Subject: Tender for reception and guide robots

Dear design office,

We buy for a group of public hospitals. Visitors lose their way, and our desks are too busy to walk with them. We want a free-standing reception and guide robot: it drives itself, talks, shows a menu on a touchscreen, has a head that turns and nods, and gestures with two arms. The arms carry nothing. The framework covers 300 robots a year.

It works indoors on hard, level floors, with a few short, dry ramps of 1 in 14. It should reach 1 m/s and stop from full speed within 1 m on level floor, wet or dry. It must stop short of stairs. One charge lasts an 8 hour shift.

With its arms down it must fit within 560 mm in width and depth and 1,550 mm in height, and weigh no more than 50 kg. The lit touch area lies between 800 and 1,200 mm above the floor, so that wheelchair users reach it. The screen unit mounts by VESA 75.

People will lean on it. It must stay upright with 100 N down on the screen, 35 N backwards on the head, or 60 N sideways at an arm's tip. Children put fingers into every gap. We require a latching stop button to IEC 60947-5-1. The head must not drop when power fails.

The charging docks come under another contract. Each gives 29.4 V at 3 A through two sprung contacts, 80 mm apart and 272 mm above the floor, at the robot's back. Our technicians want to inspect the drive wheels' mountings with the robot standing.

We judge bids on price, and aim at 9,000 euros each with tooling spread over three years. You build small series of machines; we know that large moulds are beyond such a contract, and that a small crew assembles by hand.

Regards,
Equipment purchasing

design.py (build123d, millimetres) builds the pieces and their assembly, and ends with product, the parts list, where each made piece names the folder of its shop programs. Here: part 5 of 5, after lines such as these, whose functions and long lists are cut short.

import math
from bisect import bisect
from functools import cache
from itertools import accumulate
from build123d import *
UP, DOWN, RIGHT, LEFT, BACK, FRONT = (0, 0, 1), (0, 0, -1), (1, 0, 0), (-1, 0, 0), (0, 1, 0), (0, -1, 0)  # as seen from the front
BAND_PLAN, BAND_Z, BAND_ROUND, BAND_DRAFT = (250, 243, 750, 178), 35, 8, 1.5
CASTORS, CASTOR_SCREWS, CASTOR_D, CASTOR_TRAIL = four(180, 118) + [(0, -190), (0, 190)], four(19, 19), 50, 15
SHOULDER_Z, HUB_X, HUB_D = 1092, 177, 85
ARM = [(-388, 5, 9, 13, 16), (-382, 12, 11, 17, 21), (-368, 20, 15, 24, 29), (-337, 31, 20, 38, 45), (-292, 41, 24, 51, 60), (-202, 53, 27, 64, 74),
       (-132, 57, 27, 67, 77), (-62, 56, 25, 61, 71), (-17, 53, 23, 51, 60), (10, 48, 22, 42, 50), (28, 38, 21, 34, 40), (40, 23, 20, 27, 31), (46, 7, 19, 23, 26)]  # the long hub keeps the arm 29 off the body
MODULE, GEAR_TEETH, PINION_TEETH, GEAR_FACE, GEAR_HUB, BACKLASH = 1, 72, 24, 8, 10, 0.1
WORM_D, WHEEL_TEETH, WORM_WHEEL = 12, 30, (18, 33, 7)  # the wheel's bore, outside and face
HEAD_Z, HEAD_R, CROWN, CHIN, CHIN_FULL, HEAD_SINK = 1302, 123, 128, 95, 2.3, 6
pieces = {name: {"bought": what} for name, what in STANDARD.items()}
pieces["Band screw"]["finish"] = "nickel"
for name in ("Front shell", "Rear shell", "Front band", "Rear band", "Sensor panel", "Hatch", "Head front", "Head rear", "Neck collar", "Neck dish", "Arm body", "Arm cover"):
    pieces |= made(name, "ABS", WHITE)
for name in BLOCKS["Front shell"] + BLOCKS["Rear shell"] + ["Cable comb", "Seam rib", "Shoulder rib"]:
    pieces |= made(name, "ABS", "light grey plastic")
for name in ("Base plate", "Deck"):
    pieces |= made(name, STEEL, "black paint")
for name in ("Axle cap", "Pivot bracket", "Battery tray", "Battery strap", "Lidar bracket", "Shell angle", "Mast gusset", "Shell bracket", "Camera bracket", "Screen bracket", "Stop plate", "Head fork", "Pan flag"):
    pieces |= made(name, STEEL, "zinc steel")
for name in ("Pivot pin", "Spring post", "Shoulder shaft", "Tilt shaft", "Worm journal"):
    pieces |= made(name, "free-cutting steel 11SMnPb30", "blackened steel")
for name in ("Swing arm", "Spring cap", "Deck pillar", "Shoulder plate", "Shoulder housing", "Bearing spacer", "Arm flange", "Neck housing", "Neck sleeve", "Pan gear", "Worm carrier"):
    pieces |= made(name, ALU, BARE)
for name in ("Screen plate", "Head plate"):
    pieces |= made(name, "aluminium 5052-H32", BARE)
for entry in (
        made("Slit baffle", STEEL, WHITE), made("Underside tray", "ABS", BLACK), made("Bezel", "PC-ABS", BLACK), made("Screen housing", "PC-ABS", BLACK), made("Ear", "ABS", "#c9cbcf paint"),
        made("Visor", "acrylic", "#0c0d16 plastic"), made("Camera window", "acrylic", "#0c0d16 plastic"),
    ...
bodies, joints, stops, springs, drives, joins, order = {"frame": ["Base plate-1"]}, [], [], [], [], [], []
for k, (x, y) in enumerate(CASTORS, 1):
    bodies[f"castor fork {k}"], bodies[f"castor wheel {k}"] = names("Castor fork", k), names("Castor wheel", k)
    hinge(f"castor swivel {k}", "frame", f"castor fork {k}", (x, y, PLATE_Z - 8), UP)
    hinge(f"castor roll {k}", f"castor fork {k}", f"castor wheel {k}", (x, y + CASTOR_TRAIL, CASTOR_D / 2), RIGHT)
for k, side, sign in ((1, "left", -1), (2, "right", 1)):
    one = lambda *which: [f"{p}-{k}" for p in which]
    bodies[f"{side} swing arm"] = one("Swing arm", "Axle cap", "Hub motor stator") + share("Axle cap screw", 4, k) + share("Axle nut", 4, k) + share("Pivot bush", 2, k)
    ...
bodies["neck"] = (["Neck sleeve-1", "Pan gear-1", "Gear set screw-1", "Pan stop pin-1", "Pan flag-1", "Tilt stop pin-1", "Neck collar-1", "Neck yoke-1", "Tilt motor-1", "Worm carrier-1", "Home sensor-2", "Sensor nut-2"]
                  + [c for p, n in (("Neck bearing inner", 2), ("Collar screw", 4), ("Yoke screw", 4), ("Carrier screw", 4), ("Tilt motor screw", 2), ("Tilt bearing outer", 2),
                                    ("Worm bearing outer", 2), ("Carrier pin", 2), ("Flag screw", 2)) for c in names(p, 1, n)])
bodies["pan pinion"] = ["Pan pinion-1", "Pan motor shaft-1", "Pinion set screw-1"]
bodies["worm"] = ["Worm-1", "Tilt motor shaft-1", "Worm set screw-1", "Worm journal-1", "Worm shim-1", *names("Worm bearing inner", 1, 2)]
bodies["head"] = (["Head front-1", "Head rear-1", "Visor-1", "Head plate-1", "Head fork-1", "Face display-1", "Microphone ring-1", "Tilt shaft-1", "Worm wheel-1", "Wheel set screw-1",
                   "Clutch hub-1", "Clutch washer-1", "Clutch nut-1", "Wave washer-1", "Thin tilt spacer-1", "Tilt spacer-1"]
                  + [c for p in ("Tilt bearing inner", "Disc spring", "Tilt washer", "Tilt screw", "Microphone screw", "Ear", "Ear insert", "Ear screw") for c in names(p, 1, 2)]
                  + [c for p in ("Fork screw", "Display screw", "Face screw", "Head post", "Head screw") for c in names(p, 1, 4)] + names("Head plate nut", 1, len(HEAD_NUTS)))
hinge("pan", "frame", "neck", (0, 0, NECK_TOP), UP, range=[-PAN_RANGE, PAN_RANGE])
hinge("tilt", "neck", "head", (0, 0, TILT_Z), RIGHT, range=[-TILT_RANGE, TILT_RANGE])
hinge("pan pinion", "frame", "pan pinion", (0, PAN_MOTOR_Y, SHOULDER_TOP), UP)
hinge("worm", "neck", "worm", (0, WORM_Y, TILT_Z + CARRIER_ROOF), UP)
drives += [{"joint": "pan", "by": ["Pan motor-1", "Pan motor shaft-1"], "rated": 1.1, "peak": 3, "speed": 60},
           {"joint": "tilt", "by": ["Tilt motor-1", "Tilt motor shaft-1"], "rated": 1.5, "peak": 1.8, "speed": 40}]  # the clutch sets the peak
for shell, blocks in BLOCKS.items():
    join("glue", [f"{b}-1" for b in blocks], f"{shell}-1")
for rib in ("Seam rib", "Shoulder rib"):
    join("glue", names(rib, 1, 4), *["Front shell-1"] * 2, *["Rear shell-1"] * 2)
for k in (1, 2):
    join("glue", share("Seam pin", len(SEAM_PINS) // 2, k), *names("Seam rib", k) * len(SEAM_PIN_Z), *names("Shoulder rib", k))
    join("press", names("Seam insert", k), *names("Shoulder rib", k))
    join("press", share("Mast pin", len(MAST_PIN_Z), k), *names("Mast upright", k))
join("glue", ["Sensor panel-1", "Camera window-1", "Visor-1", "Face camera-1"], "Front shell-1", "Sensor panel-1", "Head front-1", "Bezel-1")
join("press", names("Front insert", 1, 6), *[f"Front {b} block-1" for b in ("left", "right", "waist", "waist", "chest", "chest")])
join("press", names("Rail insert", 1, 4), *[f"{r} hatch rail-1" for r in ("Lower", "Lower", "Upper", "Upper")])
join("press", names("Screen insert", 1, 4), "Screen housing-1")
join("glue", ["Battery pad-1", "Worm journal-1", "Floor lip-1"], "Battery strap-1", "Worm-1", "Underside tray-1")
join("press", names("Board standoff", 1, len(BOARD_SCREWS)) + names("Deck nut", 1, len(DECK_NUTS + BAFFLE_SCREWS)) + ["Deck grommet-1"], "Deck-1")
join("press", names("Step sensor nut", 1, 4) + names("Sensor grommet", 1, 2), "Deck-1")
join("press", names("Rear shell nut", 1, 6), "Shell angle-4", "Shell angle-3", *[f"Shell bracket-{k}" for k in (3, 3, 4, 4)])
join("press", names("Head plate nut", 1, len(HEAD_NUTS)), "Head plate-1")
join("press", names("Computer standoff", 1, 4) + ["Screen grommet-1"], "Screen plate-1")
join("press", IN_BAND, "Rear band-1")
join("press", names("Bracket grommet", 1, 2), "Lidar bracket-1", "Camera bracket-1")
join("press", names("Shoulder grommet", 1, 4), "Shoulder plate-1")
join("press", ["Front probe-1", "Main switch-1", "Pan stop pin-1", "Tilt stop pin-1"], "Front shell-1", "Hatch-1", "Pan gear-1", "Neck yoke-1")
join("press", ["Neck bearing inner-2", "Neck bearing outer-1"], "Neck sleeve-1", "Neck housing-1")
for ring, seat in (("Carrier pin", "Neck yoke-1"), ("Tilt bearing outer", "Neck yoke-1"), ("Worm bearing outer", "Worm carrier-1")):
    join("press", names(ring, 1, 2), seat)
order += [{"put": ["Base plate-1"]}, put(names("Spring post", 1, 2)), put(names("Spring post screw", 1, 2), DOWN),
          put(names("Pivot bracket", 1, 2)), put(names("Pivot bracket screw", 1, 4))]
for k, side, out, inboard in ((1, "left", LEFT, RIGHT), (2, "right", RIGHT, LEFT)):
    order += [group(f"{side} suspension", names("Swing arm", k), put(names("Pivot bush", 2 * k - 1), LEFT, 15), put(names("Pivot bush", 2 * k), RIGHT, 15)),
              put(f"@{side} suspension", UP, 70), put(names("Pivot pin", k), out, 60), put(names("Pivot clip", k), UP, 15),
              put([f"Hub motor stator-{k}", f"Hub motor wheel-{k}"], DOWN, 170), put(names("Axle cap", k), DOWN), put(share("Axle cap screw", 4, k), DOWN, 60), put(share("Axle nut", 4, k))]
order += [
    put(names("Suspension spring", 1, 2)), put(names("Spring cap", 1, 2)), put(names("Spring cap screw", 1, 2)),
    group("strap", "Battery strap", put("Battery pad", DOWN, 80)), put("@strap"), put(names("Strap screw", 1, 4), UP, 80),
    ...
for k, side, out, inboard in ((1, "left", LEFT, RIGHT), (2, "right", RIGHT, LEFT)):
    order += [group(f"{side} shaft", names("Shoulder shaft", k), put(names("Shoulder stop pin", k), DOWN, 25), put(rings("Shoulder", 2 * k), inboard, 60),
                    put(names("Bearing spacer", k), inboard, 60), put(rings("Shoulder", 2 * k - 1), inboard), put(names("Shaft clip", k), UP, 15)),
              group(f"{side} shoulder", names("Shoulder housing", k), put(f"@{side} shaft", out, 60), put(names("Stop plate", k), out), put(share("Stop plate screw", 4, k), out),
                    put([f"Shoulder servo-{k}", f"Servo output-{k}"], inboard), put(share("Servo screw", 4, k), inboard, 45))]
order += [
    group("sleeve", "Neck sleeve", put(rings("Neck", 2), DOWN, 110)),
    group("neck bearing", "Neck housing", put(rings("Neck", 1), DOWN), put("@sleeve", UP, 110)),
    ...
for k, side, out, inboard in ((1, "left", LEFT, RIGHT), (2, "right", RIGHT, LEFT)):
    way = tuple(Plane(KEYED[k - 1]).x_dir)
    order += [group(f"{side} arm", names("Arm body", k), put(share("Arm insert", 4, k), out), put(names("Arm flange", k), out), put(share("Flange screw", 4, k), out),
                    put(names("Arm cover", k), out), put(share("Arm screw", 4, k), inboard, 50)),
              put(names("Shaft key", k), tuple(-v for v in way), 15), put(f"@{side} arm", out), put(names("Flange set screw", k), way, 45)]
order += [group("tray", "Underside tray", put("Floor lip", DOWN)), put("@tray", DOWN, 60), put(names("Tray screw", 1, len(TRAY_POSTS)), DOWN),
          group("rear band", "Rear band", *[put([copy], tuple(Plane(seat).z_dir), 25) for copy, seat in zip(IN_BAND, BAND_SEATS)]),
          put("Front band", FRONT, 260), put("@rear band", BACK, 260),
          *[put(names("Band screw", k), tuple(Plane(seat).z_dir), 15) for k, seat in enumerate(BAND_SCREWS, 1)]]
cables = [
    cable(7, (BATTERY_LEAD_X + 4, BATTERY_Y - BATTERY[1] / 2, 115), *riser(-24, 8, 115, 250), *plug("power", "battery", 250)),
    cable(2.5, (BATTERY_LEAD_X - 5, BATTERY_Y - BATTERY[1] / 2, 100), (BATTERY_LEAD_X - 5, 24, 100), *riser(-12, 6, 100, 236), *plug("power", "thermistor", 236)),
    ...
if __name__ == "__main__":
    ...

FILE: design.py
    product = {
        "name": "Reception and guide robot", "yearly": 300, "pieces": pieces, "bodies": bodies, "joins": joins, "joints": joints, "stops": stops, "springs": springs, "drives": drives, "cables": cables,
        "couples": [{"follows": "pan pinion", "drive": "pan", "ratio": -GEAR_TEETH / PINION_TEETH, "between": ["Pan pinion-1", "Pan gear-1"]},
                    {"follows": "worm", "drive": "tilt", "ratio": -WHEEL_TEETH, "between": ["Worm-1", "Worm wheel-1"]}],
        "rolls": {"along": list(FRONT), "wheels": [["left wheel", "Hub motor wheel-1"], ["right wheel", "Hub motor wheel-2"], *[[f"castor roll {k}", f"Castor wheel-{k}"] for k in range(1, len(CASTORS) + 1)]]},
        "tools": [{"on": f"Arm body-{k}", "at": [sign * (HUB_X + ARM[0][3]), 0, SHOULDER_Z + ARM[0][0]], "payload_kg": 0} for k, sign in ((1, -1), (2, 1))],
        "order": order,
        "show": [{"move": {"roll": 400}, "seconds": 1.5},
                 {"move": {"pan": 35, "tilt": -7, "right shoulder": 55}, "seconds": 1.5},
                 {"move": {"pan": 0, "tilt": 14, "right shoulder": 35, "left shoulder": -25}, "seconds": 1},
                 {"move": {"pan": -35, "tilt": 0, "right shoulder": 0, "left shoulder": 50}, "seconds": 1.5},
                 {"move": {"roll": 700, "pan": 0, "left shoulder": 0}, "seconds": 1.5}],
        "spec": {"size": [2 * (HUB_X + max(row[4] for row in ARM)), 2 * BAND_PLAN[1], HEAD_Z + CROWN], "grams": 37000, "volts": 25.9, "run_hours": 8, "mates": [["Screen housing-1", "VESA 75"]],
                 # A hand leans on the screen, pulls at an arm's tip, or pushes the head
                 "loads": [{"on": "Screen housing-1", "newtons": 100, "way": list(DOWN)}, {"on": "Head front-1", "newtons": 35, "way": list(BACK)},
                           {"on": "Arm body-2", "newtons": 60, "way": list(RIGHT), "at": [HUB_X + ARM[2][2], 0, SHOULDER_Z + ARM[2][0]]}]},
    }
